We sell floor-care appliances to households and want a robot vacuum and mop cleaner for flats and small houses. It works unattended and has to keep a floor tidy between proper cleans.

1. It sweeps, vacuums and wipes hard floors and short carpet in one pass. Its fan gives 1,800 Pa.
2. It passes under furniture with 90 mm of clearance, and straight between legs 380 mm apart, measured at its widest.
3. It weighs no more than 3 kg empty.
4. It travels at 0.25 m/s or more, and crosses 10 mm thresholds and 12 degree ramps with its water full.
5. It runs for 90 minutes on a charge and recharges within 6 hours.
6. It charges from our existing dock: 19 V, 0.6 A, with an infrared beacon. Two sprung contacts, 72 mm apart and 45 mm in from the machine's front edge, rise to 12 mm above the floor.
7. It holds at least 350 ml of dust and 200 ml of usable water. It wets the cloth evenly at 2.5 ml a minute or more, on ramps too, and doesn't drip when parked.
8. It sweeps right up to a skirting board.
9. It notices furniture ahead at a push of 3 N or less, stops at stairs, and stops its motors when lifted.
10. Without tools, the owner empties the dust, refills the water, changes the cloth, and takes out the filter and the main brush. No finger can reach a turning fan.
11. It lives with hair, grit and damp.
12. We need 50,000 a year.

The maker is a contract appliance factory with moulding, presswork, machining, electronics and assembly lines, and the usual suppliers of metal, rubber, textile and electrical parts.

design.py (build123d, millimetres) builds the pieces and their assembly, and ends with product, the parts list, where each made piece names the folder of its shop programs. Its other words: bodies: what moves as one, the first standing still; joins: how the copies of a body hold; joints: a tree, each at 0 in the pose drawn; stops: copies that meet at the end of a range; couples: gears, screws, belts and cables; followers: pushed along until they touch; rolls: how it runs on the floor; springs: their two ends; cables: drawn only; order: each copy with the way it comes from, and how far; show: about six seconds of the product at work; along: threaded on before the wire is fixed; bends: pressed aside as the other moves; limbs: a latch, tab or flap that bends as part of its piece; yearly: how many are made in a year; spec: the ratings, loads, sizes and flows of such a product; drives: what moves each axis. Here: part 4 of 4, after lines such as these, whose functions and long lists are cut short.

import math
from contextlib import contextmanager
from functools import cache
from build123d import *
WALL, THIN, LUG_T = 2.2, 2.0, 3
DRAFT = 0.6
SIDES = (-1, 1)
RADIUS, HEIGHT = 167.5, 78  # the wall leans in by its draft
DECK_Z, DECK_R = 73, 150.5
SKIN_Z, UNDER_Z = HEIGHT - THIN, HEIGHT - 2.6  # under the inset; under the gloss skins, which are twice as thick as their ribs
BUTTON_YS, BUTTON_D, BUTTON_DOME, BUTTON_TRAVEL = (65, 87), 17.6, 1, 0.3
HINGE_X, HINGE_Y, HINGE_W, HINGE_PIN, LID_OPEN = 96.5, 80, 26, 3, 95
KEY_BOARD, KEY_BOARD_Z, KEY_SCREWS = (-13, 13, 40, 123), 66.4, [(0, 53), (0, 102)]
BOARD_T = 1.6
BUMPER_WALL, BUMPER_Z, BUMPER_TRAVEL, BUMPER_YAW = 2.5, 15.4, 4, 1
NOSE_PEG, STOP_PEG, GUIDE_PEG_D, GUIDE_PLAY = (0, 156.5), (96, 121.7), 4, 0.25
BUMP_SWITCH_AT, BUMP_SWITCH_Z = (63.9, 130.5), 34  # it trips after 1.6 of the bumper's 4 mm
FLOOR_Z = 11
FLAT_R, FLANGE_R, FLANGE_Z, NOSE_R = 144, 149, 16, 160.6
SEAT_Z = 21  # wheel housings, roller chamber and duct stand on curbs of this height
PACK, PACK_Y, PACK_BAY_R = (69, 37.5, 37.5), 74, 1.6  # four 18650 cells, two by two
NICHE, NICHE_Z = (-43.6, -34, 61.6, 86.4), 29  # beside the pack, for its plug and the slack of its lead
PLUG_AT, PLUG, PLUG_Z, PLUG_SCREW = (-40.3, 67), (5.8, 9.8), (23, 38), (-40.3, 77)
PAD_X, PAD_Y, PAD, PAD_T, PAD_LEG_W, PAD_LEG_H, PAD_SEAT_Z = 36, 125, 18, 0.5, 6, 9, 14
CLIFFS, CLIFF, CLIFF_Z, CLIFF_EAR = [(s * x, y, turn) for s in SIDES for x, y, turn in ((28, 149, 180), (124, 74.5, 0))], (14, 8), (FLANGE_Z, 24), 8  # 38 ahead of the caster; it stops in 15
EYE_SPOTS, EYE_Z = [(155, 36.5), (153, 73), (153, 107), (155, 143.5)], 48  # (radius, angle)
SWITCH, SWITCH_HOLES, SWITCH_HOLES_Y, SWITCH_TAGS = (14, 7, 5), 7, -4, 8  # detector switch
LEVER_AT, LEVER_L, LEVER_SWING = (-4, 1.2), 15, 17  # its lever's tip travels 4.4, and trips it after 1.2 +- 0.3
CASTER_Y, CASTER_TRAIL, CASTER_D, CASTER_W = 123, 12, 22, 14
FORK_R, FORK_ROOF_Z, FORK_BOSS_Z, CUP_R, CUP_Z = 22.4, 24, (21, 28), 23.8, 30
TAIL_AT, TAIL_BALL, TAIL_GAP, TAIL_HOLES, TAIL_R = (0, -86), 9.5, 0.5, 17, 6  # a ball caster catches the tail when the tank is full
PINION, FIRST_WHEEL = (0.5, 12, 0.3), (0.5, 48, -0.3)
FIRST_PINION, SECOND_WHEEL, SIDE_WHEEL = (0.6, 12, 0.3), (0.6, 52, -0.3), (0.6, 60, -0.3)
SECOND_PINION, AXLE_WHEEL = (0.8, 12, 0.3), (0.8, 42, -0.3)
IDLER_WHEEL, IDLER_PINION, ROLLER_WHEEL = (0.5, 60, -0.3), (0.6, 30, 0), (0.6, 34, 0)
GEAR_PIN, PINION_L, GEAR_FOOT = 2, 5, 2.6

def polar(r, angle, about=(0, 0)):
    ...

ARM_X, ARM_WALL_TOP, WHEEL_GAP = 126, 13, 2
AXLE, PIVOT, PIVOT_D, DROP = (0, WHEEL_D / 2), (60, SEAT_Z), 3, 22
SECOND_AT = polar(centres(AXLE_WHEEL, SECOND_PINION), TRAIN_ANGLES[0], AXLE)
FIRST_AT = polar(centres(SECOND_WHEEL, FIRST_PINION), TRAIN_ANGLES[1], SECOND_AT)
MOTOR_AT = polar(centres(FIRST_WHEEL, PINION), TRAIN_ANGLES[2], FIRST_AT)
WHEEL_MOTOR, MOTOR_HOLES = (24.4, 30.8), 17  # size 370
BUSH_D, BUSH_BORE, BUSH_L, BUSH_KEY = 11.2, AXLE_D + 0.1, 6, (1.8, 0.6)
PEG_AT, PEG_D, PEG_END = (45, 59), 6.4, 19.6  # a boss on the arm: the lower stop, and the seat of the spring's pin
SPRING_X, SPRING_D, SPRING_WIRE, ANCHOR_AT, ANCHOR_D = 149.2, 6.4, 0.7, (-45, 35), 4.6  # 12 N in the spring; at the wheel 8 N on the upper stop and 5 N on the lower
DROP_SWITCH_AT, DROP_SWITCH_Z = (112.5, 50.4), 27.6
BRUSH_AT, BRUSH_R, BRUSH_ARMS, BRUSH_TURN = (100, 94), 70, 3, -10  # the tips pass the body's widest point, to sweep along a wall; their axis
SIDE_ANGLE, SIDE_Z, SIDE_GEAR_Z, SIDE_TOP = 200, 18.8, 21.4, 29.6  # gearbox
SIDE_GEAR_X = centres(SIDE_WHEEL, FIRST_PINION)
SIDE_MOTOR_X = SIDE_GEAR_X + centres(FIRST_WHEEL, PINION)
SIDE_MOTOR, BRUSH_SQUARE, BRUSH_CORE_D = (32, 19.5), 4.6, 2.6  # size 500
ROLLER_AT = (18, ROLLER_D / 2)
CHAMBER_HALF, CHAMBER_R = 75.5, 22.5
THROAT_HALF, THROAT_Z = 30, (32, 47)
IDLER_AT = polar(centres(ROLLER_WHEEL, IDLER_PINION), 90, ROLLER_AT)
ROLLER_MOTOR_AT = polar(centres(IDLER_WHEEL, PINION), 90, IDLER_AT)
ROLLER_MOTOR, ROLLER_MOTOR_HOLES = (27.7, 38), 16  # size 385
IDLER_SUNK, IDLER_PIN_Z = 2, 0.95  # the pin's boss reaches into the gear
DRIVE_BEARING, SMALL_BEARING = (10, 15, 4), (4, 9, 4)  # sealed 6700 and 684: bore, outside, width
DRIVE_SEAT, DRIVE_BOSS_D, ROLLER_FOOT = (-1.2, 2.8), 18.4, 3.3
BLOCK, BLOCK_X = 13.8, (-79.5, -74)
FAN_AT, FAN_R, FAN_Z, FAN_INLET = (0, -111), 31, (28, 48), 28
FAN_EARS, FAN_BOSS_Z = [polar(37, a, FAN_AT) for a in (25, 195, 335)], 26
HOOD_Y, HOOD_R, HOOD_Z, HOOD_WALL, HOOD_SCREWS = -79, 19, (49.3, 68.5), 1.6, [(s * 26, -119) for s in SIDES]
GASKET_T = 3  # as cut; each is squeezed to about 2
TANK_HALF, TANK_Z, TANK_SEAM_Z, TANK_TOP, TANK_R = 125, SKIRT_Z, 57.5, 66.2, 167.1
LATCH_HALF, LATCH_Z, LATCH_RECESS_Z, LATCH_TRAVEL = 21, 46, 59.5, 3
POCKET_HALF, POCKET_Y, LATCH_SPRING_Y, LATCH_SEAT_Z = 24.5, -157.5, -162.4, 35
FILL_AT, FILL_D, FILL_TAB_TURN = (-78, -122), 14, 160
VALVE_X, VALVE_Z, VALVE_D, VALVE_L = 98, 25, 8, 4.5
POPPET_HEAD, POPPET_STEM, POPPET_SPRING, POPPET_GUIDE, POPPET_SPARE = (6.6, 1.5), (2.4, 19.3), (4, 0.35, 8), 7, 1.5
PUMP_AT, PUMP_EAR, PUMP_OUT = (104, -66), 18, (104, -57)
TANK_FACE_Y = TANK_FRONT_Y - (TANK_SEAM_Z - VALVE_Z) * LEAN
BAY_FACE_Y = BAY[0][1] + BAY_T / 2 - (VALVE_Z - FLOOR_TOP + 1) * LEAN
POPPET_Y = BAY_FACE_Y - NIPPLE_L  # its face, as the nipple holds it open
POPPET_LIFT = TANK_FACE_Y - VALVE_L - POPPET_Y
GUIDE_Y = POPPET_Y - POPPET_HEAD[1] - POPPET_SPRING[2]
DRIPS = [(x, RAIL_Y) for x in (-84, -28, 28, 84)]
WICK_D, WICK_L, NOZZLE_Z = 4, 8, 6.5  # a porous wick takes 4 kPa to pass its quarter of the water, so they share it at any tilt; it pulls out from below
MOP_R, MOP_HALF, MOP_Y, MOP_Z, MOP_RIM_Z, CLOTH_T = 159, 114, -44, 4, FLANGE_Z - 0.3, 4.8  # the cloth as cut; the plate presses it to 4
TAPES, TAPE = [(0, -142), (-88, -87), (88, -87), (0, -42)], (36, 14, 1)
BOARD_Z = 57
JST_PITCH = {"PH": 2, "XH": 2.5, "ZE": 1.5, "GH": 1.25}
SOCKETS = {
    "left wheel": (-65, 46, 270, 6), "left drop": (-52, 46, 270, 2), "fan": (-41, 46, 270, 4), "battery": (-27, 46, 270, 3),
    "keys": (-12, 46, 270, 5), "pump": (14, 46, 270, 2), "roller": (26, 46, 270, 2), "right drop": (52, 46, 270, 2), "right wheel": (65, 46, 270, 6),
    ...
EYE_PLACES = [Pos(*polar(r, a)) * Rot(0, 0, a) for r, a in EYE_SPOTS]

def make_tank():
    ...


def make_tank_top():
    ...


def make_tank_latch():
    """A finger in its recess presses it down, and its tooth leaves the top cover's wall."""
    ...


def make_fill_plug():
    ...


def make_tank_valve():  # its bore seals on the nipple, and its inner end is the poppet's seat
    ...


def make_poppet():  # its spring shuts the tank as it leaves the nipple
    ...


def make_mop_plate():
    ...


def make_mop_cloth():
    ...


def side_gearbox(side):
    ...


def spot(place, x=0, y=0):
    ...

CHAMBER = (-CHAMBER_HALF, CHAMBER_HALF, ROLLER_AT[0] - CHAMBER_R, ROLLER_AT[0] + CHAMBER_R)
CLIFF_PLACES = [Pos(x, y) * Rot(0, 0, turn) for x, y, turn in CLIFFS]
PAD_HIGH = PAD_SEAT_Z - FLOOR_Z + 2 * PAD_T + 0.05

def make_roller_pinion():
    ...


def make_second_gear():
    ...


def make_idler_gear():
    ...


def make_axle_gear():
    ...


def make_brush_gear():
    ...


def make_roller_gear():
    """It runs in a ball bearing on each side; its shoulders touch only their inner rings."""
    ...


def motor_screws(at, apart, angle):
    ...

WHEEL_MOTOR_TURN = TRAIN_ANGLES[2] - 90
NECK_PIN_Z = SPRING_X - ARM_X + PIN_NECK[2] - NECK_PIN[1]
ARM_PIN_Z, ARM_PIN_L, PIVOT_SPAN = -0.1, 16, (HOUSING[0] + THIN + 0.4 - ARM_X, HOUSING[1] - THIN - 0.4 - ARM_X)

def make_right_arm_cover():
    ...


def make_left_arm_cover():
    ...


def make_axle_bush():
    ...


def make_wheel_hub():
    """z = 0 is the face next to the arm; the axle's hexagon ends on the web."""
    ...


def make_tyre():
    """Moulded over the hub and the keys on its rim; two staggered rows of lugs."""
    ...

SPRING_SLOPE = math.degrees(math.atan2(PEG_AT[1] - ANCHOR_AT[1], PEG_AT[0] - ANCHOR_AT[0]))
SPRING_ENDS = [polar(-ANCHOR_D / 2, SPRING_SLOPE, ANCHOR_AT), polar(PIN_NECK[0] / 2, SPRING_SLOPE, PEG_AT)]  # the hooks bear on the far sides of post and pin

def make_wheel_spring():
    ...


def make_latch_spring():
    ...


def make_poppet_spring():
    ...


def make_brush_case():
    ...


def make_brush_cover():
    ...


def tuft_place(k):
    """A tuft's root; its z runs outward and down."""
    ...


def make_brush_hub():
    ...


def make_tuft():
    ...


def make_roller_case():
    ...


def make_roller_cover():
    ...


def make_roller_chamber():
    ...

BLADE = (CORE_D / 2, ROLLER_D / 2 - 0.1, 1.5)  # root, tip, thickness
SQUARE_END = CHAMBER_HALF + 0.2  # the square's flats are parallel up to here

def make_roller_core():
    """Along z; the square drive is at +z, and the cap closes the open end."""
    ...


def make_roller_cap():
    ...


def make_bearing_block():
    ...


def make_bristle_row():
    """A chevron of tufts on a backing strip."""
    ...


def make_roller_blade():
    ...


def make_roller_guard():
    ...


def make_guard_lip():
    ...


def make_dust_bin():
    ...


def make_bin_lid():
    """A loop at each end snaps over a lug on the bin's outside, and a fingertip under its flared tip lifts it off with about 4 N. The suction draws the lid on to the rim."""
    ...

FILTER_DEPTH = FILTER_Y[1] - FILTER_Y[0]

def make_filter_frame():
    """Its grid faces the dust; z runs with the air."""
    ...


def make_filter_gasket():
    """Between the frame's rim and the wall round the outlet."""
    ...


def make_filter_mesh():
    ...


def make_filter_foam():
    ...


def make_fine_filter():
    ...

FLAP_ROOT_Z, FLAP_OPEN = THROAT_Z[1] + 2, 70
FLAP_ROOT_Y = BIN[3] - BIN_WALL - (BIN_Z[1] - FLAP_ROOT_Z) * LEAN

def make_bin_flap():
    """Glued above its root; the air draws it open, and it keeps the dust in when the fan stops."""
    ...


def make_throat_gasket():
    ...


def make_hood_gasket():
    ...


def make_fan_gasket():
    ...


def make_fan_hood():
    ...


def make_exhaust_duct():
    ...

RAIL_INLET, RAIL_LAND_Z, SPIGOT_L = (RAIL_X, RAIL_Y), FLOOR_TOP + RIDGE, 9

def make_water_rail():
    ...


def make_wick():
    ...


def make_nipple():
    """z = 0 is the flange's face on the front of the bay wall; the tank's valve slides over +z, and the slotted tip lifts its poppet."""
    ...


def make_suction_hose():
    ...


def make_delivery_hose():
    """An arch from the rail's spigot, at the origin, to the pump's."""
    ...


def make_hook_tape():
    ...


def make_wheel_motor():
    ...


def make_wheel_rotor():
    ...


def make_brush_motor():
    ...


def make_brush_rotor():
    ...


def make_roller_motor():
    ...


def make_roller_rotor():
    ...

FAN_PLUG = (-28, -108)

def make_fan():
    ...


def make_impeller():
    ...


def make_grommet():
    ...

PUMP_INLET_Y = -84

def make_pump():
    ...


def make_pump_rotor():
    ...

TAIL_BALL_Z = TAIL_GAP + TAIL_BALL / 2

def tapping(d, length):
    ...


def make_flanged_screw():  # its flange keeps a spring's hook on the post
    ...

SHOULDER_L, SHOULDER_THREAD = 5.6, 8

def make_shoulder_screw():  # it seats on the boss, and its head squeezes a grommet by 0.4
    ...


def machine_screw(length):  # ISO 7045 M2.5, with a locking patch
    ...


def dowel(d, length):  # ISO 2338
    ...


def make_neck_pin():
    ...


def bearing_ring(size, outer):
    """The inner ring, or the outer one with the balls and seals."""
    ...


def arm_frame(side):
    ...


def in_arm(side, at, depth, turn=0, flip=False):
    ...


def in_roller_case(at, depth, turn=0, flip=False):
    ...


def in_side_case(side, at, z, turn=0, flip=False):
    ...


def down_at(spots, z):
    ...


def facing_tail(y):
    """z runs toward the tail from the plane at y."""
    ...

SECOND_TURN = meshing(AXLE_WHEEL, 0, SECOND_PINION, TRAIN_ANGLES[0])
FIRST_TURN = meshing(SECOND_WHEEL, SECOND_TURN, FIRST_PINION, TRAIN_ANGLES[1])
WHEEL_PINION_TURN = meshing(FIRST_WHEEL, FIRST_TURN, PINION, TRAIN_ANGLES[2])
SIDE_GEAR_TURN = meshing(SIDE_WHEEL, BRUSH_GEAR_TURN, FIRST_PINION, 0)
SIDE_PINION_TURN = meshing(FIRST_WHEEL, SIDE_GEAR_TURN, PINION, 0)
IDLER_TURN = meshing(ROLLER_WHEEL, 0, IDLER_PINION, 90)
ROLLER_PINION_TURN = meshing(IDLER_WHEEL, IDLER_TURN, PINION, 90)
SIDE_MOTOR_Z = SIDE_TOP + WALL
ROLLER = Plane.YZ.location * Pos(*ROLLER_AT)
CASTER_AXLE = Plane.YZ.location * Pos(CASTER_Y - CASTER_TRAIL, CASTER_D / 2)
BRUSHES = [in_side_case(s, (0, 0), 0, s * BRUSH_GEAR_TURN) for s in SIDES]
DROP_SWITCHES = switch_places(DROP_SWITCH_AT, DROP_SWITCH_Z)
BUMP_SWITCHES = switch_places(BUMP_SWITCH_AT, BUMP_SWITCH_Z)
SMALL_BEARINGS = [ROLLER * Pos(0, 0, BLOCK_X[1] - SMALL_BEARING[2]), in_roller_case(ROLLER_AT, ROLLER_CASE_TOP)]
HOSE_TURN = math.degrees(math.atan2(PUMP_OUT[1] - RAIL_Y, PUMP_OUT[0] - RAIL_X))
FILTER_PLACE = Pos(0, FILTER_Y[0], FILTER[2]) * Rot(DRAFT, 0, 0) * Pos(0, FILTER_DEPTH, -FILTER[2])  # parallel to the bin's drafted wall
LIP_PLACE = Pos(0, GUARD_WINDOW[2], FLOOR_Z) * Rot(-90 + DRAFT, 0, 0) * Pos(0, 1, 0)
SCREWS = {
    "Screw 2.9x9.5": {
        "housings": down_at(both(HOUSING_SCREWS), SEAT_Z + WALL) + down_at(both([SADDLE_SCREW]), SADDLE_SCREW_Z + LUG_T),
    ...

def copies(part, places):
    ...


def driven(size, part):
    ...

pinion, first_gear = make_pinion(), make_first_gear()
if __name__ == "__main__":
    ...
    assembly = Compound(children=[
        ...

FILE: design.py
        arm_frame(-1) * make_left_arm_cover(),  # Left arm cover-1
        arm_frame(1) * make_right_arm_cover(),  # Right arm cover-1
        *copies(dowel(PIVOT_D, 45), [in_arm(s, PIVOT, -24.5) for s in SIDES]),  # Pivot pin
        *copies(dowel(GEAR_PIN, ARM_PIN_L), [in_arm(s, at, ARM_PIN_Z) for s in SIDES for at in (FIRST_AT, SECOND_AT)]),  # Arm gear pin
        *copies(make_neck_pin(), [in_arm(s, PEG_AT, NECK_PIN_Z) for s in SIDES]),  # Neck pin
        *copies(make_axle_bush(), [in_arm(s, AXLE, THIN - BUSH_L) for s in SIDES]),  # Axle bush
        *copies(make_wheel_motor(), [in_arm(s, MOTOR_AT, 0, WHEEL_MOTOR_TURN) for s in SIDES]),  # Wheel motor
        *copies(make_wheel_rotor(), [in_arm(s, MOTOR_AT, 0, WHEEL_PINION_TURN) for s in SIDES]),  # Wheel rotor
        *copies(pinion, [in_arm(s, MOTOR_AT, 2.8, WHEEL_PINION_TURN) for s in SIDES]),  # Pinion
        *copies(first_gear, [in_arm(s, FIRST_AT, 4.35, FIRST_TURN) for s in SIDES]),  # First gear
        *copies(make_second_gear(), [in_arm(s, SECOND_AT, 12.25, SECOND_TURN, True) for s in SIDES]),  # Second gear
        *copies(make_axle_gear(), [in_arm(s, AXLE, 0) for s in SIDES]),  # Axle gear
        *copies(make_wheel_hub(), [in_arm(s, AXLE, -WHEEL_GAP) for s in SIDES]),  # Wheel hub
        *copies(make_tyre(), [in_arm(s, AXLE, -WHEEL_GAP) for s in SIDES]),  # Tyre
        *copies(make_wheel_spring(), [Pos(s * SPRING_X, *SPRING_ENDS[0]) * Rot(SPRING_SLOPE - 90, 0, 0) for s in SIDES]),  # Wheel spring
        *copies(make_brush_case(), [side_gearbox(s) for s in SIDES]),  # Brush case
        *copies(make_brush_cover(), [side_gearbox(s) for s in SIDES]),  # Brush cover
        *copies(dowel(GEAR_PIN, 12), [in_side_case(s, (SIDE_GEAR_X, 0), SIDE_Z - 0.2) for s in SIDES]),  # Brush gear pin
        *copies(make_brush_motor(), [in_side_case(s, (SIDE_MOTOR_X, 0), SIDE_MOTOR_Z, 90, True) for s in SIDES]),  # Brush motor
        *copies(make_brush_rotor(), [in_side_case(s, (SIDE_MOTOR_X, 0), SIDE_MOTOR_Z, s * SIDE_PINION_TURN, True) for s in SIDES]),  # Brush rotor

        *copies(pinion, [in_side_case(s, (SIDE_MOTOR_X, 0), SIDE_TOP - 0.2, s * SIDE_PINION_TURN, True) for s in SIDES]),  # Pinion
        *copies(first_gear, [in_side_case(s, (SIDE_GEAR_X, 0), 29.2, s * SIDE_GEAR_TURN, True) for s in SIDES]),  # First gear
        *copies(make_brush_gear(), BRUSHES),  # Brush gear
        *copies(make_brush_hub(), BRUSHES),  # Brush hub
        *copies(make_tuft(), [place * tuft_place(k) for place in BRUSHES for k in range(BRUSH_ARMS)]),  # Tuft
        Location() * make_roller_chamber(),  # Roller chamber-1
        in_roller_case((0, 0), 0) * make_roller_case(),  # Roller case-1
        in_roller_case((0, 0), 0) * make_roller_cover(),  # Roller cover-1
        in_roller_case(IDLER_AT, IDLER_PIN_Z) * dowel(GEAR_PIN, 12),  # Idler pin-1
        in_roller_case(ROLLER_MOTOR_AT, 0) * make_roller_motor(),  # Roller motor-1
        in_roller_case(ROLLER_MOTOR_AT, 0, ROLLER_PINION_TURN) * make_roller_rotor(),  # Roller rotor-1
        in_roller_case(ROLLER_MOTOR_AT, 4.8, ROLLER_PINION_TURN) * make_roller_pinion(),  # Roller pinion-1
        in_roller_case(IDLER_AT, 9.6, IDLER_TURN, True) * make_idler_gear(),  # Idler gear-1
        in_roller_case(ROLLER_AT, 0) * make_roller_gear(),  # Roller gear-1
        ROLLER * make_roller_core(),  # Roller core-1
        ROLLER * make_roller_cap(),  # Roller cap-1
        *copies(make_bristle_row(), [ROLLER * Rot(0, 0, turn) for turn in (0, 180)]),  # Bristle row
        *copies(make_roller_blade(), [ROLLER * Rot(0, 0, turn) * Plane((0, -BLADE[2], 0), x_dir=(0, 0, 1), z_dir=(0, 1, 0)).location for turn in (0, 180)]),  # Roller blade
        *copies(bearing_ring(SMALL_BEARING, False), SMALL_BEARINGS),  # Bearing inner
        *copies(bearing_ring(SMALL_BEARING, True), SMALL_BEARINGS),  # Bearing outer
        in_roller_case(ROLLER_AT, DRIVE_SEAT[0]) * bearing_ring(DRIVE_BEARING, False),  # Drive bearing inner-1
        in_roller_case(ROLLER_AT, DRIVE_SEAT[0]) * bearing_ring(DRIVE_BEARING, True),  # Drive bearing outer-1
        ROLLER * Pos(0, 0, BLOCK_X[1]) * make_bearing_block(),  # Bearing block-1
        Location() * make_roller_guard(),  # Roller guard-1
        LIP_PLACE * make_guard_lip(),  # Guard lip-1
        Pos(0, CHAMBER[2], SEAT_Z) * Rot(90 - DRAFT, 0, 0) * Pos(0, -SEAT_Z) * make_throat_gasket(),  # Throat gasket-1
        Location() * make_dust_bin(),  # Dust bin-1
        Location() * make_bin_lid(),  # Bin lid-1
        Location() * make_bin_flap(),  # Bin flap-1
        FILTER_PLACE * facing_tail(0) * make_filter_frame(),  # Filter frame-1
        FILTER_PLACE * facing_tail(-1.4) * make_filter_mesh(),  # Filter mesh-1
        FILTER_PLACE * facing_tail(-1.9) * make_filter_foam(),  # Filter foam-1
        FILTER_PLACE * facing_tail(-3.9) * make_fine_filter(),  # Fine filter-1
        FILTER_PLACE * facing_tail(-FILTER_DEPTH) * make_filter_gasket(),  # Filter gasket-1
        facing_tail(HOOD_Y + GASKET_T) * make_hood_gasket(),  # Hood gasket-1
        Location() * make_fan_hood(),  # Fan hood-1
        Pos(*FAN_AT, FAN_Z[1]) * make_fan_gasket(),  # Fan gasket-1
        Location() * make_fan(),  # Fan-1
        Pos(*FAN_AT) * make_impeller(),  # Impeller-1
        *copies(make_grommet(), down_at(FAN_EARS, FAN_BOSS_Z)),  # Grommet
        Location() * make_exhaust_duct(),  # Exhaust duct-1
        Location() * make_tank(),  # Tank-1
        Location() * make_tank_top(),  # Tank top-1
        Location() * make_tank_latch(),  # Tank latch-1
        Pos(0, LATCH_SPRING_Y, LATCH_SEAT_Z) * make_latch_spring(),  # Latch spring-1
        Pos(*FILL_AT, TANK_TOP - THIN) * make_fill_plug(),  # Fill plug-1
        facing_tail(TANK_FACE_Y) * Pos(VALVE_X, VALVE_Z) * make_tank_valve(),  # Tank valve-1
        facing_tail(POPPET_Y) * Pos(VALVE_X, VALVE_Z) * make_poppet(),  # Poppet-1
        facing_tail(POPPET_Y - POPPET_HEAD[1]) * Pos(VALVE_X, VALVE_Z) * make_poppet_spring(),  # Poppet spring-1
        facing_tail(BAY_FACE_Y) * Pos(VALVE_X, VALVE_Z) * make_nipple(),  # Nipple-1
        facing_tail(PUMP_INLET_Y + 4) * Pos(VALVE_X, VALVE_Z) * make_suction_hose(),  # Suction hose-1
        Location() * make_pump(),  # Pump-1
        Pos(*PUMP_AT) * make_pump_rotor(),  # Pump rotor-1
        Pos(*RAIL_INLET) * Rot(0, 0, HOSE_TURN) * make_delivery_hose(),  # Delivery hose-1
        Location() * make_water_rail(),  # Water rail-1
        *copies(make_wick(), down_at(DRIPS, MOP_Z)),  # Wick
        Location() * make_mop_plate(),  # Mop plate-1
        *copies(make_hook_tape(), down_at(TAPES, 0)),  # Hook tape
        Location() * make_mop_cloth(),  # Mop cloth-1
        *driven("Screw 2.9x9.5", tapping(2.9, 9.5)),  # Screw 2.9x9.5
        *driven("Flanged screw", make_flanged_screw()),  # Flanged screw
        *driven("Screw 2.9x13", tapping(2.9, 13)),  # Screw 2.9x13
        *driven("Shoulder screw", make_shoulder_screw()),  # Shoulder screw
        *driven("Screw 2.9x6.5", tapping(2.9, 6.5)),  # Screw 2.9x6.5
        *driven("Screw 2.2x13", tapping(2.2, 13)),  # Screw 2.2x13
        *driven("Screw 2.2x6.5", tapping(2.2, 6.5)),  # Screw 2.2x6.5
        *driven("Screw 2.2x9.5", tapping(2.2, 9.5)),  # Screw 2.2x9.5
        *driven("Screw M2.5x5", machine_screw(5)),  # Screw M2.5x5
        *driven("Screw M2.5x6", machine_screw(6)),  # Screw M2.5x6
    ])


# ================================================================ The product
HANDS = (("left", -1, 1), ("right", 1, 2))  # name, side, number of its copies
X, Y, Z, DOWN, TAIL = [1, 0, 0], [0, 1, 0], [0, 0, 1], [0, 0, -1], [0, -1, 0]
BLACK, GLOSS, INNER, GREY, IVORY = "#17181c plastic", "#3a3e4a plastic", "#26272b plastic", "#8d9096 plastic", "#ece6d4 plastic"


def named(piece, *numbers):
    return [f"{piece}-{n}" for n in numbers]


def screws(step):
    size, steps = next((size, steps) for size, steps in SCREWS.items() if step in steps)
    first = sum(len(steps[s]) for s in list(steps)[:list(steps).index(step)]) + 1
    return named(size, *range(first, first + len(steps[step])))


def xyz(place, x=0, y=0, z=0):
    return [round(v, 3) for v in (place * Pos(x, y, z)).position]


def put(what, way=None, travel=80, **more):
    return {"put": what if isinstance(what, list) else [what], **({"from": way, "travel": travel} if way else {}), **more}


def group(name, *steps):
    return {"group": name, "steps": list(steps)}


def hinge(name, on, at, axis, **more):
    return {"name": name, "type": "hinge", "on": on, "moves": name, "at": at, "axis": axis, **more}


def slide(name, on, at, axis, span, **more):
    return {"name": name, "type": "slide", "on": on, "moves": name, "at": at, "axis": axis, "range": span, **more}


def mesh(follows, drive, follower, driver, between):
    return {"follows": follows, "drive": drive, "ratio": -driver[1] / follower[1], "between": between}


MADE = {  # piece: (material, finish)
    "Chassis": ("ABS", BLACK), "Top cover": ("ABS", BLACK), "Lid": ("PC-ABS", GLOSS), "Front panel": ("PC-ABS", GLOSS), "Inset": ("PC", GLOSS), "Light guide": ("PC", "white plastic"),
    "Button": ("ABS", "#777b88 plastic"), "Key board": ("FR4", "green plastic"), "Main board": ("FR4", "green plastic"),
    "Bumper": ("PC-ABS", BLACK), "Window": ("PC", "#2b2d3c plastic"), "Rubbing strip": ("rubber EPDM", "black rubber"), "Bumper strip": ("ABS", BLACK),
    "Leaf spring": ("stainless spring steel 301", "stainless steel"), "Charging pad": ("brass C260", "nickel"), "Battery pad": ("foam", "dark grey foam"), "Battery door": ("ABS", BLACK),
    "Caster fork": ("PA6", BLACK), "Caster stem": ("cold-heading steel C10C", "zinc steel"), "Caster roller": ("acetal (POM)", "white plastic"),
    "Left wheel housing": ("ABS", INNER), "Right wheel housing": ("ABS", INNER), "Left arm case": ("PA6-GF30", INNER), "Right arm case": ("PA6-GF30", INNER),
    "Left arm cover": ("PA6-GF30", INNER), "Right arm cover": ("PA6-GF30", INNER), "Axle bush": ("sintered bronze", "bronze"),
    "Pinion": ("PA6", IVORY), "Roller pinion": ("PA6", IVORY), "First gear": ("acetal (POM)", "white plastic"), "Second gear": ("PA6", IVORY), "Axle gear": ("acetal (POM)", "white plastic"),
    "Wheel hub": ("acetal (POM)", GREY), "Tyre": ("TPU", "black rubber"), "Wheel spring": ("spring steel", "steel"),
    "Brush case": ("acetal (POM)", "#3c4f96 plastic"), "Brush cover": ("acetal (POM)", "#3c4f96 plastic"), "Brush gear": ("PA6", IVORY), "Brush hub": ("ABS", BLACK),
    "Roller chamber": ("ABS", INNER), "Roller case": ("PA6-GF30", INNER), "Roller cover": ("PA6-GF30", INNER), "Idler gear": ("acetal (POM)", "white plastic"), "Roller gear": ("PA6", IVORY),
    "Roller core": ("ABS", GREY), "Roller cap": ("ABS", GREY), "Roller blade": ("rubber NBR", "grey rubber"), "Bearing block": ("acetal (POM)", GREY),
    "Roller guard": ("ABS", INNER), "Guard lip": ("rubber NBR", "grey rubber"), "Throat gasket": ("foam", "dark grey foam"),
    "Dust bin": ("ABS", "smoky clear"), "Bin lid": ("ABS", "smoky clear"), "Bin flap": ("rubber NBR", "grey rubber"),
    "Filter frame": ("ABS", GREY), "Filter mesh": ("fabric", "white fabric"), "Filter foam": ("foam", "dark grey foam"), "Filter gasket": ("foam", "dark grey foam"),
    "Hood gasket": ("foam", "dark grey foam"), "Fan hood": ("ABS", GREY), "Fan gasket": ("foam", "dark grey foam"), "Exhaust duct": ("ABS", INNER),
    "Tank": ("PC", "#2a38c8 translucent plastic"), "Tank top": ("PC", BLACK), "Tank latch": ("ABS", BLACK), "Latch spring": ("stainless steel 304", "stainless steel"),
    "Fill plug": ("silicone", "#1f8fdc rubber"), "Tank valve": ("silicone", "grey rubber"), "Nipple": ("PP", "white plastic"), "Water rail": ("ABS", GREY),
    "Poppet": ("PP", "white plastic"), "Poppet spring": ("stainless steel 304", "stainless steel"),
    "Mop plate": ("ABS", BLACK), "Mop cloth": ("fabric", "#39407e fabric"),
}


def motor(name, can, rotor, grams, apart):
    taps = [{"male": False, "d": 2.5, "pitch": 0.45, "from": [*at, 0], "to": [*at, -3.6]} for at in motor_screws((0, 0), apart, 0)]
    return {can: {"bought": name, "material": "steel", "finish": "zinc steel", "grams": grams[0], "threads": taps}, rotor: {"bought": name, "material": "steel", "finish": "steel", "grams": grams[1]}}


def unit(name, **parts):
    return {piece.replace("_", " "): {"bought": name, "material": "plastic", "finish": finish, "grams": grams} for piece, (finish, grams) in parts.items()}


pieces = {name: {"folder": name.lower().replace(" ", "_"), "material": material, "finish": finish} for name, (material, finish) in MADE.items()}
pieces |= motor("DC motor 370, 12 V 3 W, 5200 rpm, D shaft, with magnetic encoder", "Wheel motor", "Wheel rotor", (40, 18), MOTOR_HOLES)
pieces |= motor("DC motor 500, 12 V 1 W, 3200 rpm, D shaft", "Brush motor", "Brush rotor", (32, 13), MOTOR_HOLES)
pieces |= motor("DC motor 385, 12 V 7 W, 6800 rpm, D shaft", "Roller motor", "Roller rotor", (48, 24), ROLLER_MOTOR_HOLES)
pieces |= unit("brushless fan motor 14.4 V 15 W, 16000 rpm, with impeller, volute and driver, 1800 Pa", Fan=(INNER, 85), Impeller=("white plastic", 25))
pieces |= unit("geared DC motor 12 V 1 W with peristaltic pump head, 3 ml/min", Pump=("white plastic", 28), Pump_rotor=(GREY, 4))
pieces |= unit("detector microswitch 30 V 0.1 A, sprung lever 15 long, 0.15 N", Microswitch=("black plastic", 0.7), Switch_lever=("red plastic", 0.05))
pieces |= unit("ball caster, 9.5 acetal ball, 10.5 high", Tail_caster=("black plastic", 1), Tail_ball=("white plastic", 0.6))
pieces |= unit("tactile switch 6 x 6 x 5, 1.6 N", Key_switch=("black plastic", 0.25), Key_stem=("black plastic", 0.05))
pieces |= unit("infrared cliff sensor 3.3 V", Cliff_sensor=("black plastic", 3)) | unit("infrared obstacle sensor 3.3 V", Obstacle_sensor=("black plastic", 2))
pieces |= unit("lithium-ion battery pack 14.8 V 2500 mAh, 4 x 18650, with protection board and thermistor", Battery=("#2d6fd2 plastic", 195))
pieces |= unit("keyed plug and panel socket, 3 poles at 2.5 mm, 3 A", Battery_connector=("white plastic", 1.2))
pieces |= {
    "Tuft": {"bought": "nylon bristle tuft 2.5 x 65", "material": "nylon bristles", "finish": "black plastic", "grams": 0.3},
    "Bristle row": {"bought": "nylon bristle strip, chevron, 138 long", "material": "nylon bristles", "finish": "black plastic", "grams": 2.5},
    "Fine filter": {"bought": "pleated HEPA filter 91 x 45 x 6", "material": "filter paper", "finish": "white paper", "grams": 3},
    "Grommet": {"bought": "rubber grommet 6 x 2, bore 4", "material": "rubber NR", "finish": "black rubber", "grams": 0.3},
    "Suction hose": {"bought": "silicone hose 2.6 x 4.6, 16 long", "material": "silicone", "finish": "white rubber", "grams": 0.2},
    "Delivery hose": {"bought": "silicone hose 2.6 x 4.6, 70 long", "material": "silicone", "finish": "white rubber", "grams": 0.9},
    "Hook tape": {"bought": "hook-and-loop tape 36 x 14, self-adhesive hooks and sew-on loops", "material": "nylon fabric", "finish": "black fabric", "grams": 0.4},
    "Wick": {"bought": "sintered porous wick 4 x 8, 20 micron pores", "material": "HDPE", "finish": "white plastic", "grams": 0.06},
    "Bearing inner": {"bought": "BEARING 684"}, "Bearing outer": {"bought": "BEARING 684"},
    **{f"Drive bearing {race}": {"bought": "sealed ball bearing 6700-2RS, 10 x 15 x 4", "material": "steel", "finish": "steel", "grams": grams} for race, grams in (("inner", 0.7), ("outer", 1.1))},
    "Grip ring": {"bought": "spring clip: split grip ring for a 4 mm caster stem", "material": "spring steel", "finish": "steel", "grams": 0.025, "flexible": True},
    "Caster axle": {"bought": "steel axle pin 2 x 20, knurled at one end", "material": "steel", "finish": "steel", "grams": 0.5},
    "Neck pin": {"bought": "grooved pin with neck DIN 1469, 3 x 10", "material": "steel", "finish": "steel", "grams": 0.5},
    "Magnet": {"bought": "MAGNET 6x2"}, "Pivot pin": {"bought": "ISO2338 3x45"}, "Arm gear pin": {"bought": "ISO2338 2x16"},
    "Brush gear pin": {"bought": "ISO2338 2x12"}, "Idler pin": {"bought": "ISO2338 2x12"},
    **{size: {"bought": size.replace("Screw M", "ISO7045 M").replace("Screw", "TAPPING")} for size in SCREWS},
    "Flanged screw": {"bought": "flanged tapping screw 2.2 x 6.5", "material": "steel", "finish": "zinc steel", "grams": 0.3,
                      "threads": [{"male": True, "d": 2.2, "pitch": -0.8, "from": [0, 0, 0], "to": [0, 0, -6.5]}]},
    "Shoulder screw": {"bought": "shoulder tapping screw 2.9 x 8, shoulder 4 x 5.6", "material": "steel", "finish": "zinc steel", "grams": 1.3,
                       "threads": [{"male": True, "d": 2.9, "pitch": -1.1, "from": [0, 0, -SHOULDER_L], "to": [0, 0, -SHOULDER_L - SHOULDER_THREAD]}]},
}
pieces["Fan"]["threads"] = [{"male": False, "d": 2.5, "pitch": 0.45, "from": [*at, FAN_Z[1]], "to": [*at, FAN_Z[1] - 3.8]} for at in HOOD_SCREWS]
pieces["Leaf spring"]["flexible"] = True
pieces["Charging pad"]["set"] = True

FILTER_PARTS = ["Filter frame-1", "Filter mesh-1", "Filter foam-1", "Fine filter-1", "Filter gasket-1"]
bodies = {
    "frame": ["Chassis-1"], "lid": ["Lid-1", "Magnet-1"],
    "bumper": ["Bumper-1", "Window-1", "Rubbing strip-1", "Bumper strip-1", *screws("bumper")],
    "caster": ["Caster fork-1", "Caster stem-1", "Caster axle-1"], "caster roller": ["Caster roller-1"], "tail ball": ["Tail ball-1"],
    "roller": ["Roller gear-1", "Roller core-1", "Roller cap-1", *named("Bearing inner", 1, 2), "Drive bearing inner-1", *named("Bristle row", 1, 2), *named("Roller blade", 1, 2)],
    "idler": ["Idler gear-1"], "roller rotor": ["Roller rotor-1", "Roller pinion-1"], "fan": ["Impeller-1"], "pump": ["Pump rotor-1"],
    "bin": ["Dust bin-1", "Bin lid-1", "Bin flap-1", *FILTER_PARTS],
    "tank": ["Tank-1", "Tank top-1", "Fill plug-1", "Tank valve-1", "Latch spring-1", "Poppet spring-1"], "latch": ["Tank latch-1"], "poppet": ["Poppet-1"],
}
joins = [
    ["Inset-1", "Front panel-1", "glue"], ["Light guide-1", "Inset-1", "glue"], ["Window-1", "Bumper-1", "glue"], ["Rubbing strip-1", "Bumper-1", "glue"],
    ["Magnet-1", "Lid-1", "glue"], ["Magnet-2", "Top cover-1", "glue"], ["Filter gasket-1", "Filter frame-1", "glue"],
    ["Battery pad-1", "Chassis-1", "glue"], ["Caster stem-1", "Caster fork-1", "press"], ["Caster axle-1", "Caster fork-1", "press"],
    ["Idler pin-1", "Roller case-1", "press"], ["Roller pinion-1", "Roller rotor-1", "press"], ["Roller cap-1", "Roller core-1", "glue"],
    ["Bearing inner-2", "Roller gear-1", "press"], ["Bearing outer-2", "Roller cover-1", "press"], ["Drive bearing inner-1", "Roller gear-1", "press"], ["Drive bearing outer-1", "Roller case-1", "press"],
    ["Grip ring-1", "Chassis-1", "clamp"], *[[wick, "Chassis-1", "press"] for wick in named("Wick", 1, 2, 3, 4)],
    ["Bearing inner-1", "Roller cap-1", "press"], ["Bearing outer-1", "Bearing block-1", "press"], ["Roller guard-1", "Chassis-1", "snap"], ["Guard lip-1", "Roller guard-1", "glue"],
    ["Throat gasket-1", "Roller chamber-1", "glue"], ["Hood gasket-1", "Fan hood-1", "glue"], ["Fan gasket-1", "Fan-1", "glue"],
    ["Bin lid-1", "Dust bin-1", "snap"], ["Bin flap-1", "Dust bin-1", "glue"], ["Filter mesh-1", "Filter frame-1", "glue"], ["Fine filter-1", "Filter frame-1", "glue"],
    ["Tank top-1", "Tank-1", "weld"], ["Water rail-1", "Chassis-1", "weld"],  # ultrasonic
    ["Fill plug-1", "Tank top-1", "press"], ["Tank valve-1", "Tank-1", "press"],
    ["Suction hose-1", "Nipple-1", "press"], ["Suction hose-1", "Pump-1", "press"], ["Delivery hose-1", "Pump-1", "press"], ["Delivery hose-1", "Water rail-1", "press"],
    ["Mop plate-1", "Chassis-1", "snap"],
    *[[tape, piece, how] for tape in named("Hook tape", 1, 2, 3, 4) for piece, how in (("Mop plate-1", "glue"), ("Mop cloth-1", "sew"))],
]
joints = [
    hinge("lid", "frame", [0, HINGE_Y, DECK_Z], [-1, 0, 0], range=[0, LID_OPEN]),
    {"name": "bumper", "type": "turn-slide", "on": "frame", "moves": "bumper", "at": [*NOSE_PEG, FLANGE_Z], "axis": TAIL, "about": Z,
     "range": {"slide": [0, BUMPER_TRAVEL], "turn": [-BUMPER_YAW, BUMPER_YAW]}, "after": {"bumper.slide": BUMPER_TRAVEL / 2}},
    hinge("caster", "frame", [0, CASTER_Y, CUP_Z], Z), hinge("caster roller", "caster", xyz(CASTER_AXLE), X),
    {"name": "tail ball", "type": "ball", "on": "frame", "moves": "tail ball", "at": [*TAIL_AT, TAIL_BALL_Z], "axis": Z, "slack": True},
    hinge("roller", "frame", xyz(ROLLER), X), hinge("idler", "frame", xyz(in_roller_case(IDLER_AT, 5)), X), hinge("roller rotor", "frame", xyz(in_roller_case(ROLLER_MOTOR_AT, 0)), X),
    hinge("fan", "frame", [*FAN_AT, FAN_Z[0]], Z), hinge("pump", "frame", [*PUMP_AT, 30], Z),
    slide("bin", "frame", [0, -40, 40], Z, [0, 60], comes_out=True, after={"lid": LID_OPEN}, holds_by="hand"),
    slide("tank", "frame", [0, -140, 40], TAIL, [0, 80], comes_out=True, after={"latch": LATCH_TRAVEL}),
    slide("latch", "tank", [0, POCKET_Y - 2, LATCH_Z], DOWN, [0, LATCH_TRAVEL]),
    slide("poppet", "tank", [VALVE_X, GUIDE_Y, VALVE_Z], Y, [-POPPET_SPARE, POPPET_LIFT]),
]
stops = [
    {"joint": "lid", "at": 0, "between": ["Lid-1", "Top cover-1"]}, {"joint": "lid", "at": LID_OPEN, "between": ["Lid-1", "Front panel-1"]},
    {"joint": "bin", "at": 0, "between": ["Dust bin-1", "Chassis-1"]},
    {"joint": "bumper.slide", "at": 0, "between": ["Bumper strip-1", "Chassis-1"]}, {"joint": "bumper.slide", "at": BUMPER_TRAVEL, "between": ["Bumper-1", "Chassis-1"]},
    {"joint": "latch", "at": 0, "between": ["Tank latch-1", "Tank top-1"]}, {"joint": "latch", "at": LATCH_TRAVEL, "between": ["Tank latch-1", "Tank-1"]},
    {"joint": "poppet", "at": POPPET_LIFT, "between": ["Poppet-1", "Tank valve-1"]}, {"joint": "poppet", "at": -POPPET_SPARE, "between": ["Poppet-1", "Tank-1"]},
]
couples = [mesh("idler", "roller", IDLER_PINION, ROLLER_WHEEL, ["Idler gear-1", "Roller gear-1"]), mesh("roller rotor", "idler", PINION, IDLER_WHEEL, ["Roller pinion-1", "Idler gear-1"])]
drives = [
    {"joint": "roller", "by": ["Roller motor-1", "Roller rotor-1"], "rated": 0.04, "peak": 0.15, "speed": 7200},
    {"joint": "fan", "by": ["Fan-1", "Impeller-1"], "rated": 0.006, "peak": 0.012, "speed": 96000},
    {"joint": "pump", "by": ["Pump-1", "Pump rotor-1"], "rated": 0.02, "peak": 0.05, "speed": 360},
]
springs = [{"copy": "Latch spring-1", "from": ["tank", [0, LATCH_SPRING_Y, LATCH_SEAT_Z]], "to": ["latch", [0, LATCH_SPRING_Y, LATCH_Z + LATCH_TRAVEL]]},
           {"copy": "Poppet spring-1", "from": ["tank", [VALVE_X, GUIDE_Y, VALVE_Z]], "to": ["poppet", [VALVE_X, POPPET_Y - POPPET_HEAD[1], VALVE_Z]]}]
followers = [{"joint": "poppet", "between": ["Poppet-1", "Nipple-1"], "toward": 1}]
arm_steps, brush_steps, brush_heads = [], [], []

for hand, s, n in HANDS:
    arm, wheel, brush, out, back = f"{hand} arm", f"{hand} wheel", f"{hand} brush", [s, 0, 0], [-s, 0, 0]
    case, cover, housing = (f"{hand.title()} {piece}-1" for piece in ("arm case", "arm cover", "wheel housing"))
    pins, tufts, key = named("Arm gear pin", 2 * n - 1, 2 * n), named("Tuft", 3 * n - 2, 3 * n - 1, 3 * n), ("start key", "dock key")[n - 1]
    bodies |= {
        arm: [case, cover, f"Axle bush-{n}", f"Wheel motor-{n}", *pins, *screws(arm), *screws(f"{wheel} motor"), f"Neck pin-{n}"],
        wheel: [f"Axle gear-{n}", f"Wheel hub-{n}", f"Tyre-{n}", *screws(wheel)],
        f"{hand} second gear": [f"Second gear-{n}"], f"{hand} first gear": [f"First gear-{n}"], f"{wheel} rotor": [f"Wheel rotor-{n}", f"Pinion-{n}"],
        brush: [f"Brush gear-{n}", f"Brush hub-{n}", *tufts, *screws(brush)], f"{brush} gear": [f"First gear-{n + 2}"], f"{brush} rotor": [f"Brush rotor-{n}", f"Pinion-{n + 2}"],
        f"{hand} bump switch": [f"Switch lever-{n}"], f"{hand} drop switch": [f"Switch lever-{n + 2}"], key: [f"Button-{n}", f"Key stem-{n}"],
    }
    joins += [
        *[[piece, case, "press"] for piece in (f"Axle bush-{n}", *pins)], [f"Neck pin-{n}", cover, "press"], [f"Tyre-{n}", f"Wheel hub-{n}", "overmould"],
        [f"Pinion-{n}", f"Wheel rotor-{n}", "press"], [f"Pinion-{n + 2}", f"Brush rotor-{n}", "press"], [f"Brush gear pin-{n}", f"Brush case-{n}", "press"],
        *[[tuft, f"Brush hub-{n}", "glue"] for tuft in tufts],
        [f"Charging pad-{n}", "Chassis-1", "stake"],
        [f"Key switch-{n}", "Key board-1", "solder"], [f"Bristle row-{n}", "Roller core-1", "glue"], [f"Roller blade-{n}", "Roller core-1", "glue"],
    ]
    joints += [
        hinge(arm, "frame", xyz(in_arm(s, PIVOT, 0)), X, range=[0, DROP], lifted=True),
        *[hinge(name, arm, xyz(in_arm(s, at, 5)), X) for name, at in ((wheel, AXLE), (f"{hand} second gear", SECOND_AT), (f"{hand} first gear", FIRST_AT), (f"{wheel} rotor", MOTOR_AT))],
        *[hinge(name, "frame", xyz(side_gearbox(s), x, 0, 25), Z) for name, x in ((brush, 0), (f"{brush} gear", SIDE_GEAR_X), (f"{brush} rotor", SIDE_MOTOR_X))],
        *[hinge(f"{hand} {name} switch", "frame", xyz(places[n - 1], *LEVER_AT, SWITCH[2] / 2), [0, 0, -s], range=[0, LEVER_SWING]) for name, places in (("bump", BUMP_SWITCHES), ("drop", DROP_SWITCHES))],
        slide(key, "frame", [0, BUTTON_YS[n - 1], SKIN_Z], DOWN, [0, BUTTON_TRAVEL], holds_by=[f"Key switch-{n}", f"Key stem-{n}"]),
    ]
    stops += [{"joint": arm, "at": 0, "between": [case, housing]}, {"joint": arm, "at": DROP, "between": [cover, housing]},
              *[{"joint": key, "at": at, "between": [f"Key stem-{n}", f"Key switch-{n}"]} for at in (0, BUTTON_TRAVEL)]]
    couples += [
        mesh(f"{hand} second gear", wheel, SECOND_PINION, AXLE_WHEEL, [f"Second gear-{n}", f"Axle gear-{n}"]),
        mesh(f"{hand} first gear", f"{hand} second gear", FIRST_PINION, SECOND_WHEEL, [f"First gear-{n}", f"Second gear-{n}"]),
        mesh(f"{wheel} rotor", f"{hand} first gear", PINION, FIRST_WHEEL, [f"Pinion-{n}", f"First gear-{n}"]),
        mesh(f"{brush} gear", brush, FIRST_PINION, SIDE_WHEEL, [f"First gear-{n + 2}", f"Brush gear-{n}"]),
        mesh(f"{brush} rotor", f"{brush} gear", PINION, FIRST_WHEEL, [f"Pinion-{n + 2}", f"First gear-{n + 2}"]),
    ]
    drives += [{"joint": wheel, "by": [f"Wheel motor-{n}", f"Wheel rotor-{n}"], "rated": 0.2, "peak": 0.5, "speed": 510},
               {"joint": brush, "by": [f"Brush motor-{n}", f"Brush rotor-{n}"], "rated": 0.025, "peak": 0.08, "speed": 960}]
    followers += [{"joint": f"{hand} bump switch", "between": [f"Switch lever-{n}", "Bumper-1"], "toward": -1}, {"joint": f"{hand} drop switch", "between": [f"Switch lever-{n + 2}", case], "toward": -1}]
    springs += [{"copy": f"Wheel spring-{n}", "from": ["frame", [s * SPRING_X, *SPRING_ENDS[0]]], "to": [arm, [s * SPRING_X, *SPRING_ENDS[1]]]}]
    arm_steps += [
        group(f"{wheel} set", put(f"Wheel hub-{n}"), put(f"Tyre-{n}", back, 30)),
        group(f"{arm} set", put(case), put(f"Axle bush-{n}", out, 25), put(pins, out, 20), put([f"Wheel motor-{n}", f"Wheel rotor-{n}"], back, 30), put(screws(f"{wheel} motor"), out, 20),
              put(f"Pinion-{n}", out, 20), put(f"Axle gear-{n}", out, 35), put(f"First gear-{n}", out, 20), put(f"Second gear-{n}", out, 20), put(cover, out, 20), put(screws(arm), out, 20),
              put(f"Pivot pin-{n}", back, 50), put(f"@{wheel} set", back, 40), put(screws(wheel), back, 20), put(f"Neck pin-{n}", out, 20)),
        put(f"@{arm} set", Z), put(housing, Z), put(f"Wheel spring-{n}", Z, 25),
    ]
    brush_steps += [
        put(f"Brush case-{n}", Z), put(f"Brush gear pin-{n}", Z), put(f"Brush gear-{n}", Z), put(f"First gear-{n + 2}", Z),
        group(f"{brush} motor set", put(f"Brush cover-{n}"), put([f"Brush motor-{n}", f"Brush rotor-{n}"], Z, 20), put(screws(f"{brush} motor"), DOWN, 15), put(f"Pinion-{n + 2}", DOWN, 15)),
        put(f"@{brush} motor set", Z),
    ]
    brush_heads += [
        group(f"{brush} head", put(f"Brush hub-{n}"), *[put(tuft, list(Plane(BRUSHES[n - 1] * tuft_place(k)).z_dir), 15) for k, tuft in enumerate(tufts)]),
        put(f"@{brush} head", DOWN, 20), put(screws(brush), DOWN, 20),
    ]

order = [
    put("Chassis-1"), put("Water rail-1", Z), put(named("Wick", 1, 2, 3, 4), DOWN, 20), put(named("Charging pad", 1, 2), DOWN, 20),
    group("caster set", put("Caster fork-1"), put("Caster stem-1", Z, 20), put("Grip ring-1", [-1, 0, 0], 10), put("Caster roller-1", DOWN, 30), put("Caster axle-1", X, 40)),
    put("@caster set", DOWN, 55), put(["Tail caster-1", "Tail ball-1"], DOWN, 20), put(screws("tail"), DOWN, 20),
    put("Nipple-1", path=[[0, 11, 0], [0, 0, 60]]), put("Suction hose-1", path=[[0, 8, 0], [0, 0, 60]]),
    put(["Pump-1", "Pump rotor-1"], path=[[0, 7, 0], [0, 0, 60]]), put(screws("pump"), Z), put("Delivery hose-1", Z),
    put(named("Cliff sensor", 1, 2, 3, 4), Z), put(screws("cliffs"), Z),
    put("Battery connector-1", Z), put(screws("connector"), Z),
    *[put([f"Microswitch-{n}", f"Switch lever-{n}"], Z) for n in (1, 2, 3, 4)], put(screws("switches"), Z), put("Leaf spring-1", Y, 20), put(screws("leaf"), Z),
    group("chamber set", put("Roller chamber-1"), put("Throat gasket-1", TAIL, 10)), put("@chamber set", Z), put(screws("chamber"), Z),
    group("roller drive", put("Roller case-1"), put("Idler pin-1", X, 20), put(["Roller motor-1", "Roller rotor-1"], [-1, 0, 0], 20), put(screws("roller motor"), X, 20), put("Roller pinion-1", X, 20),
          put(["Drive bearing inner-1", "Drive bearing outer-1"], X, 20), put("Roller gear-1", X, 20), put("Idler gear-1", X, 20), put(["Bearing inner-2", "Bearing outer-2"], X, 10),
          put("Roller cover-1", X, 20), put(screws("roller cover"), X, 20)),
    put("@roller drive", path=[[2.2, 0, 0], [0, 0, 70]]), put(screws("roller case"), Z),
    *arm_steps, put(screws("housings"), Z), put(screws("anchors"), Z), *brush_steps, put(screws("brush cases"), Z),
    put(named("Obstacle sensor", 1, 2, 3, 4), Z), put(screws("eyes"), Z),
    group("fan set", put(["Fan-1", "Impeller-1"]), *[put(f"Grommet-{k}", [at[0] - FAN_AT[0], at[1] - FAN_AT[1], 0], 15) for k, at in enumerate(FAN_EARS, 1)],
          put("Fan gasket-1", Z, 10), put("Fan hood-1", Z, 20), put(screws("hood"), Z, 30), put("Hood gasket-1", Y, 10)),
    put("@fan set", Z), put(screws("fan"), Z), put("Exhaust duct-1", Z), put(screws("duct"), Z), put("Main board-1", Z), put(screws("board"), Z),
    group("filter set", put(FILTER_PARTS[0]), *[put(piece, TAIL, 15) for piece in FILTER_PARTS[1:]]),
    group("bin set", put("Dust bin-1"), put("Bin flap-1", path=[[0, -5, 0], [0, 0, 50]]), put("@filter set", Z), put("Bin lid-1", Z, 30)), put("@bin set", Z),
    group("tank set", put("Tank-1"), put("Poppet spring-1", Y, 25), put("Poppet-1", Y, 35), put("Tank valve-1", Y, 10), put("Latch spring-1", Z, 30), put("Tank latch-1", Z, 30), put("Tank top-1", Z, 20), put("Fill plug-1", Z, 10)), put("@tank set", TAIL),
    group("inset set", put("Inset-1"), put("Light guide-1", DOWN, 15)),
    group("key set", put("Key board-1"), put(["Key switch-1", "Key stem-1"], Z, 10), put(["Key switch-2", "Key stem-2"], Z, 10)),
    group("panel set", put("Front panel-1"), put("@key set", DOWN, 15), put(screws("keys"), DOWN, 15), put(named("Button", 1, 2), Z, 10), put("@inset set", Z, 15)),
    group("lid set", put("Lid-1"), put("Magnet-1", DOWN, 10)),
    group("top set", put("Top cover-1"), put("Magnet-2", Z, 10), put("@lid set", Z, 35), put("@panel set", Z, 25), put(screws("panel"), DOWN, 20)), put("@top set", Z), put(screws("cover"), DOWN),
    group("bumper set", put("Bumper-1"), put("Window-1", Y, 140), put("Rubbing strip-1", Y, 140)), put("@bumper set", Z), put("Bumper strip-1", DOWN, 20), put(screws("bumper"), DOWN, 20),
    put("Battery pad-1", DOWN, 60), put("Battery-1", DOWN, 60), put("Battery door-1", DOWN, 20), put(screws("door"), DOWN, 30),
    group("roller set", put("Roller core-1"), put("Roller cap-1", [-1, 0, 0], 15), put("Roller blade-1", Y, 20), put("Roller blade-2", TAIL, 20), put("Bristle row-1", Z, 20), put("Bristle row-2", DOWN, 20),
          put(["Bearing inner-1", "Bearing outer-1"], [-1, 0, 0], 10), put("Bearing block-1", [-1, 0, 0], 10)),
    put("@roller set", turn={"at": xyz(ROLLER, z=SQUARE_END - 1), "axis": Y, "angle": -9}, path=[[-5.4, 0, -0.85], [0, 0, -50]]),
    group("guard set", put("Roller guard-1"), put("Guard lip-1", path=[[0, 5, 0], [0, 0, -20]])), put("@guard set", DOWN, 25), *brush_heads,
    group("cloth set", put("Mop cloth-1"), put(named("Hook tape", 1, 2, 3, 4), Z, 10)),
    group("mop set", put("Mop plate-1"), put("@cloth set", DOWN, 10)), put("@mop set", DOWN, 25),
]


# ================================================================ Wiring; every lead has a keyed JST plug at the main board
# Rails:
#   BAT   14.8 V (12 to 16.8): the pack, through its protection, its plug under the door, the "battery" lead and a 3.15 A slow fuse
#         It feeds only the two switched rails below and the charger's output: switched off, the robot takes under 0.1 mA.
#   VM    BAT through the main switch, a MOSFET: 1.3 A mean, 2.4 A with every load at its rating, and 4.3 A for the moment in which all motors start or stall
#         It is on only while the controller holds it on; a pressed start key, or the watchdog's reset, cuts it without the firmware.
#         The controller pulses the 12 V motors so that their mean stays at 12 V.
#   3V3   3.3 V, 0.4 A: step-down converter on BAT, for the controller, gyroscope, radio, encoders and sensors
#         The start key or the dock wakes it; the controller holds it, and lets go after a long press, when stuck, or when the pack is low.
#         In the dock the controller cuts off encoders and sensors by a MOSFET, and sleeps, with gyroscope and radio, until its clock or the start key wakes it.
#   DOCK  19 V, 0.6 A: the two pads, through the "dock" leads, to a CN3704 charger, which runs from the dock alone
#         It wakes a flat pack with a trickle, then gives 0.5 A up to 16.8 V +- 1%, and watches the pack's thermistor.
# Loads and inputs, with their sockets:
#   wheel motors, 0.25 A and 0.7 A peak: a DRV8870 bridge each, which also brakes; their encoders: timer inputs ("left wheel", "right wheel")
#   fan, 1 A: its own driver on VM, with speed command and tacho ("fan")
#   roller motor, 0.5 A and 1.5 A peak: low-side switch with shunt and diode ("roller")
#   brush motors and pump, 0.1 A each: low-side switches with diodes ("left brush", "right brush", "pump")
#     The two brush switches share a shunt, by which the controller sees a stall and stops them.
#   cliff and obstacle sensors: analogue inputs (the four "cliff" and four "eye" sockets)
#     After reversing, the caster points forward, only 14 behind the front cliff sensors; the controller halves the speed until it trails again.
#   bumper and wheel-drop switches: inputs with pull-ups (the "bump" and "drop" sockets); a dropped wheel stops every drive
#   start and dock keys, and the indicator ("keys"); the start key is also the stop button and the power switch
#     Their lead is 190 long and lies folded over the chamber, so that it is plugged in with the top cover held 150 above its seat.
LEAD_Z = BOARD_Z + BOARD_T + 2.4
BEND = 3.05  # in diameters
PACK_WIRE, WIRE, THIN_WIRE, SENSOR_LEAD = 1.5, 1.2, 1, 1.6  # 22, 24 and 28 AWG, and a sheathed lead of three or four signal cores
POLES = ((-1, "red plastic"), (1, "black plastic"))
SIGNAL = (0, "white plastic")


def lead(d, finish, corners, end_on="frame", end=None):
    """A cable along straight runs with rounded corners; end is a last point and heading, reached by a free loop."""
    corners = [Vector(c) for c in corners]
    ways = [(b - a).normalized() for a, b in zip(corners, corners[1:])]
    points = [(corners[0], ways[0])]
    for corner, before, after in zip(corners[1:], ways, ways[1:]):
        cut = BEND * d * math.tan(math.radians(before.get_angle(after) / 2))
        points += [(corner - before * cut, before), (corner + after * cut, after)]
    points += [(corners[-1], ways[-1])] + ([tuple(map(Vector, end))] if end else [])
    points = [p for p, following in zip(points, points[1:]) if (p[0] - following[0]).length > 0.5] + points[-1:]
    through = [["frame", [round(v, 2) for v in at], [round(v, 3) for v in way]] for at, way in points]
    through[-1][0] = end_on
    return {"d": d, "finish": finish, "through": through}


def leaving(socket, run, across=0):
    """From the plug in a socket to run beyond its mouth; across picks one of its wires."""
    x, y, facing, _ = SOCKETS[socket]
    x, y = (x + across, y) if facing % 180 else (x, y + across)
    return [(*polar(r, facing, (x, y)), LEAD_Z) for r in (-3, run)]


def onto(place, x, y, z, high):
    """Along at the height high, then straight down onto a terminal."""
    at = spot(place, x, y)
    return [(*at, high), (*at, z)]


def at_height(point, z):
    return point[0], point[1], z

KEY_LEAD_Z, FOLD_X, FOLD_Z = KEY_BOARD_Z + BOARD_T + 2.4, -66, (53, 66)
PASSAGE_X = 97.7
cables = []
for pole, colour in (*POLES, SIGNAL):
    pack, keys, fan = leaving("battery", 8, 2.5 * pole), leaving("keys", 24 - 2 * pole, 2 * pole), leaving("fan", 36 + 2 * pole, 2 * pole)
    aisle, behind = 1.6 * pole - PASSAGE_X, 1.6 * pole - 88
    plug_x, plug_y = PLUG_AT[0], PLUG_AT[1] - 2.5 * pole
    high, low, rise = 48 - 1.8 * pole, 16.6 - 1.7 * pole, 80.5 + 1.7 * pole
    cables += [
        lead(PACK_WIRE, colour, [*pack, at_height(pack[1], high), (plug_x, 48, high), (plug_x, plug_y, high), (plug_x, plug_y, PLUG_Z[1])]),
        lead(PACK_WIRE, colour, [(plug_x, plug_y, PLUG_Z[0]), (plug_x, plug_y, low), (plug_x, rise, low), (plug_x, rise, NICHE_Z - 1.3), (-PACK[0] / 2, rise, NICHE_Z - 1.3)]),
        lead(WIRE, colour, [*keys, at_height(keys[1], FOLD_Z[0]), *[(FOLD_X, keys[1][1], z) for z in FOLD_Z], (-2 * pole, keys[1][1], FOLD_Z[1]), (-2 * pole, 30, FOLD_Z[1]),
                            (-2 * pole, 37, KEY_LEAD_Z), (-2 * pole, KEY_BOARD[2] + 3, KEY_LEAD_Z)]),
        lead(WIRE, colour, [*fan, (aisle, fan[1][1], LEAD_Z), (aisle, behind, LEAD_Z), (pole - 52, behind, LEAD_Z), *onto(Pos(*FAN_PLUG), 0, 3 * pole, FAN_Z[1] + 5, LEAD_Z)]),
    ]
for pole, colour in POLES:
    roller, pump, dock = leaving("roller", 8, -pole), leaving("pump", 48 - pole, pole), leaving("dock", 5, pole * JST_PITCH["ZE"] / 2)
    tag = (CHAMBER_HALF - ROLLER_MOTOR[1] - 3.1, ROLLER_MOTOR_AT[0], ROLLER_MOTOR_AT[1] - pole * (ROLLER_MOTOR[0] / 2 - 4))
    leg = (pole * PAD_X, PAD_Y + PAD / 2 - 3.5)
    cables += [
        lead(WIRE, colour, [*roller, (roller[1][0], 26, tag[2]), (roller[1][0], *tag[1:]), tag]),
        lead(WIRE, colour, [*pump, (PASSAGE_X + pole, pump[1][1], LEAD_Z), (PASSAGE_X + pole, -40, 65), *onto(Pos(*PUMP_AT), 3 * pole, 0, 60, 65)]),
        lead(WIRE, colour, [*dock, at_height(dock[1], 48), (dock[1][0], leg[1], 48), *onto(Pos(*leg), 0, 0, FLOOR_Z - PAD_T + PAD_HIGH, 48)]),
    ]
for hand, s, n in HANDS:
    for across, rise, d, colour in ((-1, s * 2.5, WIRE, POLES[0][1]), (1, -s * 2.5, WIRE, POLES[1][1]), (s * 4, -5, SENSOR_LEAD, SIGNAL[1])):
        wheel = leaving(f"{hand} wheel", 10, across)
        y, z = polar(WHEEL_MOTOR[0] / 2 - 1, WHEEL_MOTOR_TURN, MOTOR_AT)
        plug = (s * (ARM_X - WHEEL_MOTOR[1] - 5), y, z + rise)  # the last loop takes up the arm's swing
        cables.append(lead(d, colour, [*wheel, at_height(wheel[1], 48 + rise), (wheel[1][0], 42, 48 + rise)], f"{hand} arm", (plug, (s, 0, 0))))
    cliff, side_cliff = leaving(f"{hand} cliff", CLIFFS[0][1] - SOCKETS["dock"][1]), leaving(f"{hand} side cliff", 8)
    eyes = [EYE_PLACES[k] for k in ((2, 3) if s < 0 else (1, 0))]
    cables += [
        lead(SENSOR_LEAD, "white plastic", [*cliff, at_height(cliff[1], CLIFF_Z[1] + WALL)]),
        lead(SENSOR_LEAD, "white plastic", [*side_cliff, at_height(side_cliff[1], 44), *onto(CLIFF_PLACES[2 * n - 1], 0, 0, CLIFF_Z[1] + WALL, 44)]),
        lead(SENSOR_LEAD, "yellow plastic", [*leaving(f"{hand} eye", 7.7), *onto(eyes[0], -1, -s * 5.6, EYE_Z + 8, LEAD_Z)]),
        lead(SENSOR_LEAD, "yellow plastic", [*leaving(f"{hand} side eye", 30), *onto(eyes[1], -1, s * 5.6, EYE_Z + 8, LEAD_Z)]),
    ]
    for pole, colour in POLES:
        across = s * pole * JST_PITCH["GH"] / 2
        brush, bump, drop = leaving(f"{hand} brush", 7.6, -pole), leaving(f"{hand} bump", 4.4 - 0.9 * pole, across), leaving(f"{hand} drop", 8, across)
        tag = spot(side_gearbox(s), SIDE_MOTOR_X + pole * (SIDE_MOTOR[0] / 2 - 4))
        tag_z, pin = SIDE_MOTOR_Z + SIDE_MOTOR[1] + 2, pole * SWITCH_TAGS / 2
        pin_x, pin_y, pin_z = s * (BUMP_SWITCH_AT[0] + pin), BUMP_SWITCH_AT[1] - SWITCH[1] - 2.6, BUMP_SWITCH_Z + SWITCH[2] / 2
        lane, low = DROP_SWITCH_AT[1] - SWITCH[1] - 1.8, SEAT_Z + 2.6 - 0.8 * pole
        cables += [
            lead(WIRE, colour, [*brush, (brush[1][0], tag[1], tag_z), (tag[0] + s * 0.4, tag[1], tag_z)]),
            lead(THIN_WIRE, colour, [*bump, *[(pin_x, bump[1][1], z) for z in (LEAD_Z, 46)], *[(pin_x, pin_y - 6, z) for z in (46, pin_z)], (pin_x, pin_y, pin_z)]),
            lead(THIN_WIRE, colour, [*drop, at_height(drop[1], 35 - 0.8 * pole), (s * 62, 48, 35 - 0.8 * pole), (s * 88, 48, low), (s * 96, lane, low),
                                     *onto(Pos(s * (DROP_SWITCH_AT[0] + pin), lane), 0, 0, DROP_SWITCH_Z + 1.3, low)]),
        ]
product = {
    "name": "Robot vacuum and mop", "yearly": 50000,
    "pieces": pieces, "bodies": bodies, "joins": joins, "joints": joints, "stops": stops, "couples": couples, "drives": drives,
    "followers": followers, "springs": springs, "cables": cables, "order": order,
    "bends": [["Leaf spring-1", "Bumper-1"]],
    "limbs": [{"name": "flap", "of": "Bin flap-1", "box": [[-40, FLAP_ROOT_Y - 3, THROAT_Z[0] - 4], [40, FLAP_ROOT_Y + 2, FLAP_ROOT_Z]],
               "at": [0, FLAP_ROOT_Y - 0.25, FLAP_ROOT_Z], "axis": [-1, 0, 0], "range": [0, FLAP_OPEN]}],
    "rolls": {"along": Y, "wheels": [["left wheel", "Tyre-1"], ["right wheel", "Tyre-2"], ["caster roller", "Caster roller-1"]]},
    "show": [
        {"move": {"start key": BUTTON_TRAVEL}, "seconds": 0.2}, {"move": {"start key": 0}, "seconds": 0.2},
        {"move": {"roll": 300, "left brush": -1080, "right brush": 1080, "roller": -2160, "fan": 7200, "pump": 360}, "seconds": 2.4, "steady": True},
        {"move": {"bumper.slide": BUMPER_TRAVEL / 2}, "seconds": 0.15}, {"move": {"bumper.turn": -BUMPER_YAW}, "seconds": 0.15}, {"move": {"bumper.turn": 0}, "seconds": 0.15},
        {"move": {"roll": 200, "bumper.slide": 0, "caster": 180, "left brush": -1440, "right brush": 1440, "roller": -2880, "fan": 9600}, "seconds": 1},
        {"move": {"lid": LID_OPEN, "latch": LATCH_TRAVEL}, "seconds": 0.9}, {"move": {"bin": 60, "tank": 60}, "seconds": 1},
    ],
    "spec": {"size": [2 * RADIUS, 2 * RADIUS, HEIGHT], "grams": 2600, "volts": 14.8, "watts": 18, "run_hours": 1.5,
             "flows": [{"of": "air", "bar": 0.018, "in": [0, 3, 36], "out": [-100, -84, 36], "open": {"flap": FLAP_OPEN}, "bore": 8},
                       {"of": "water", "bar": 0.05, "in": [VALVE_X - 6, POPPET_Y, VALVE_Z], "out": [*DRIPS[0], MOP_Z + WICK_L + 0.7], "bore": 1}]},
}
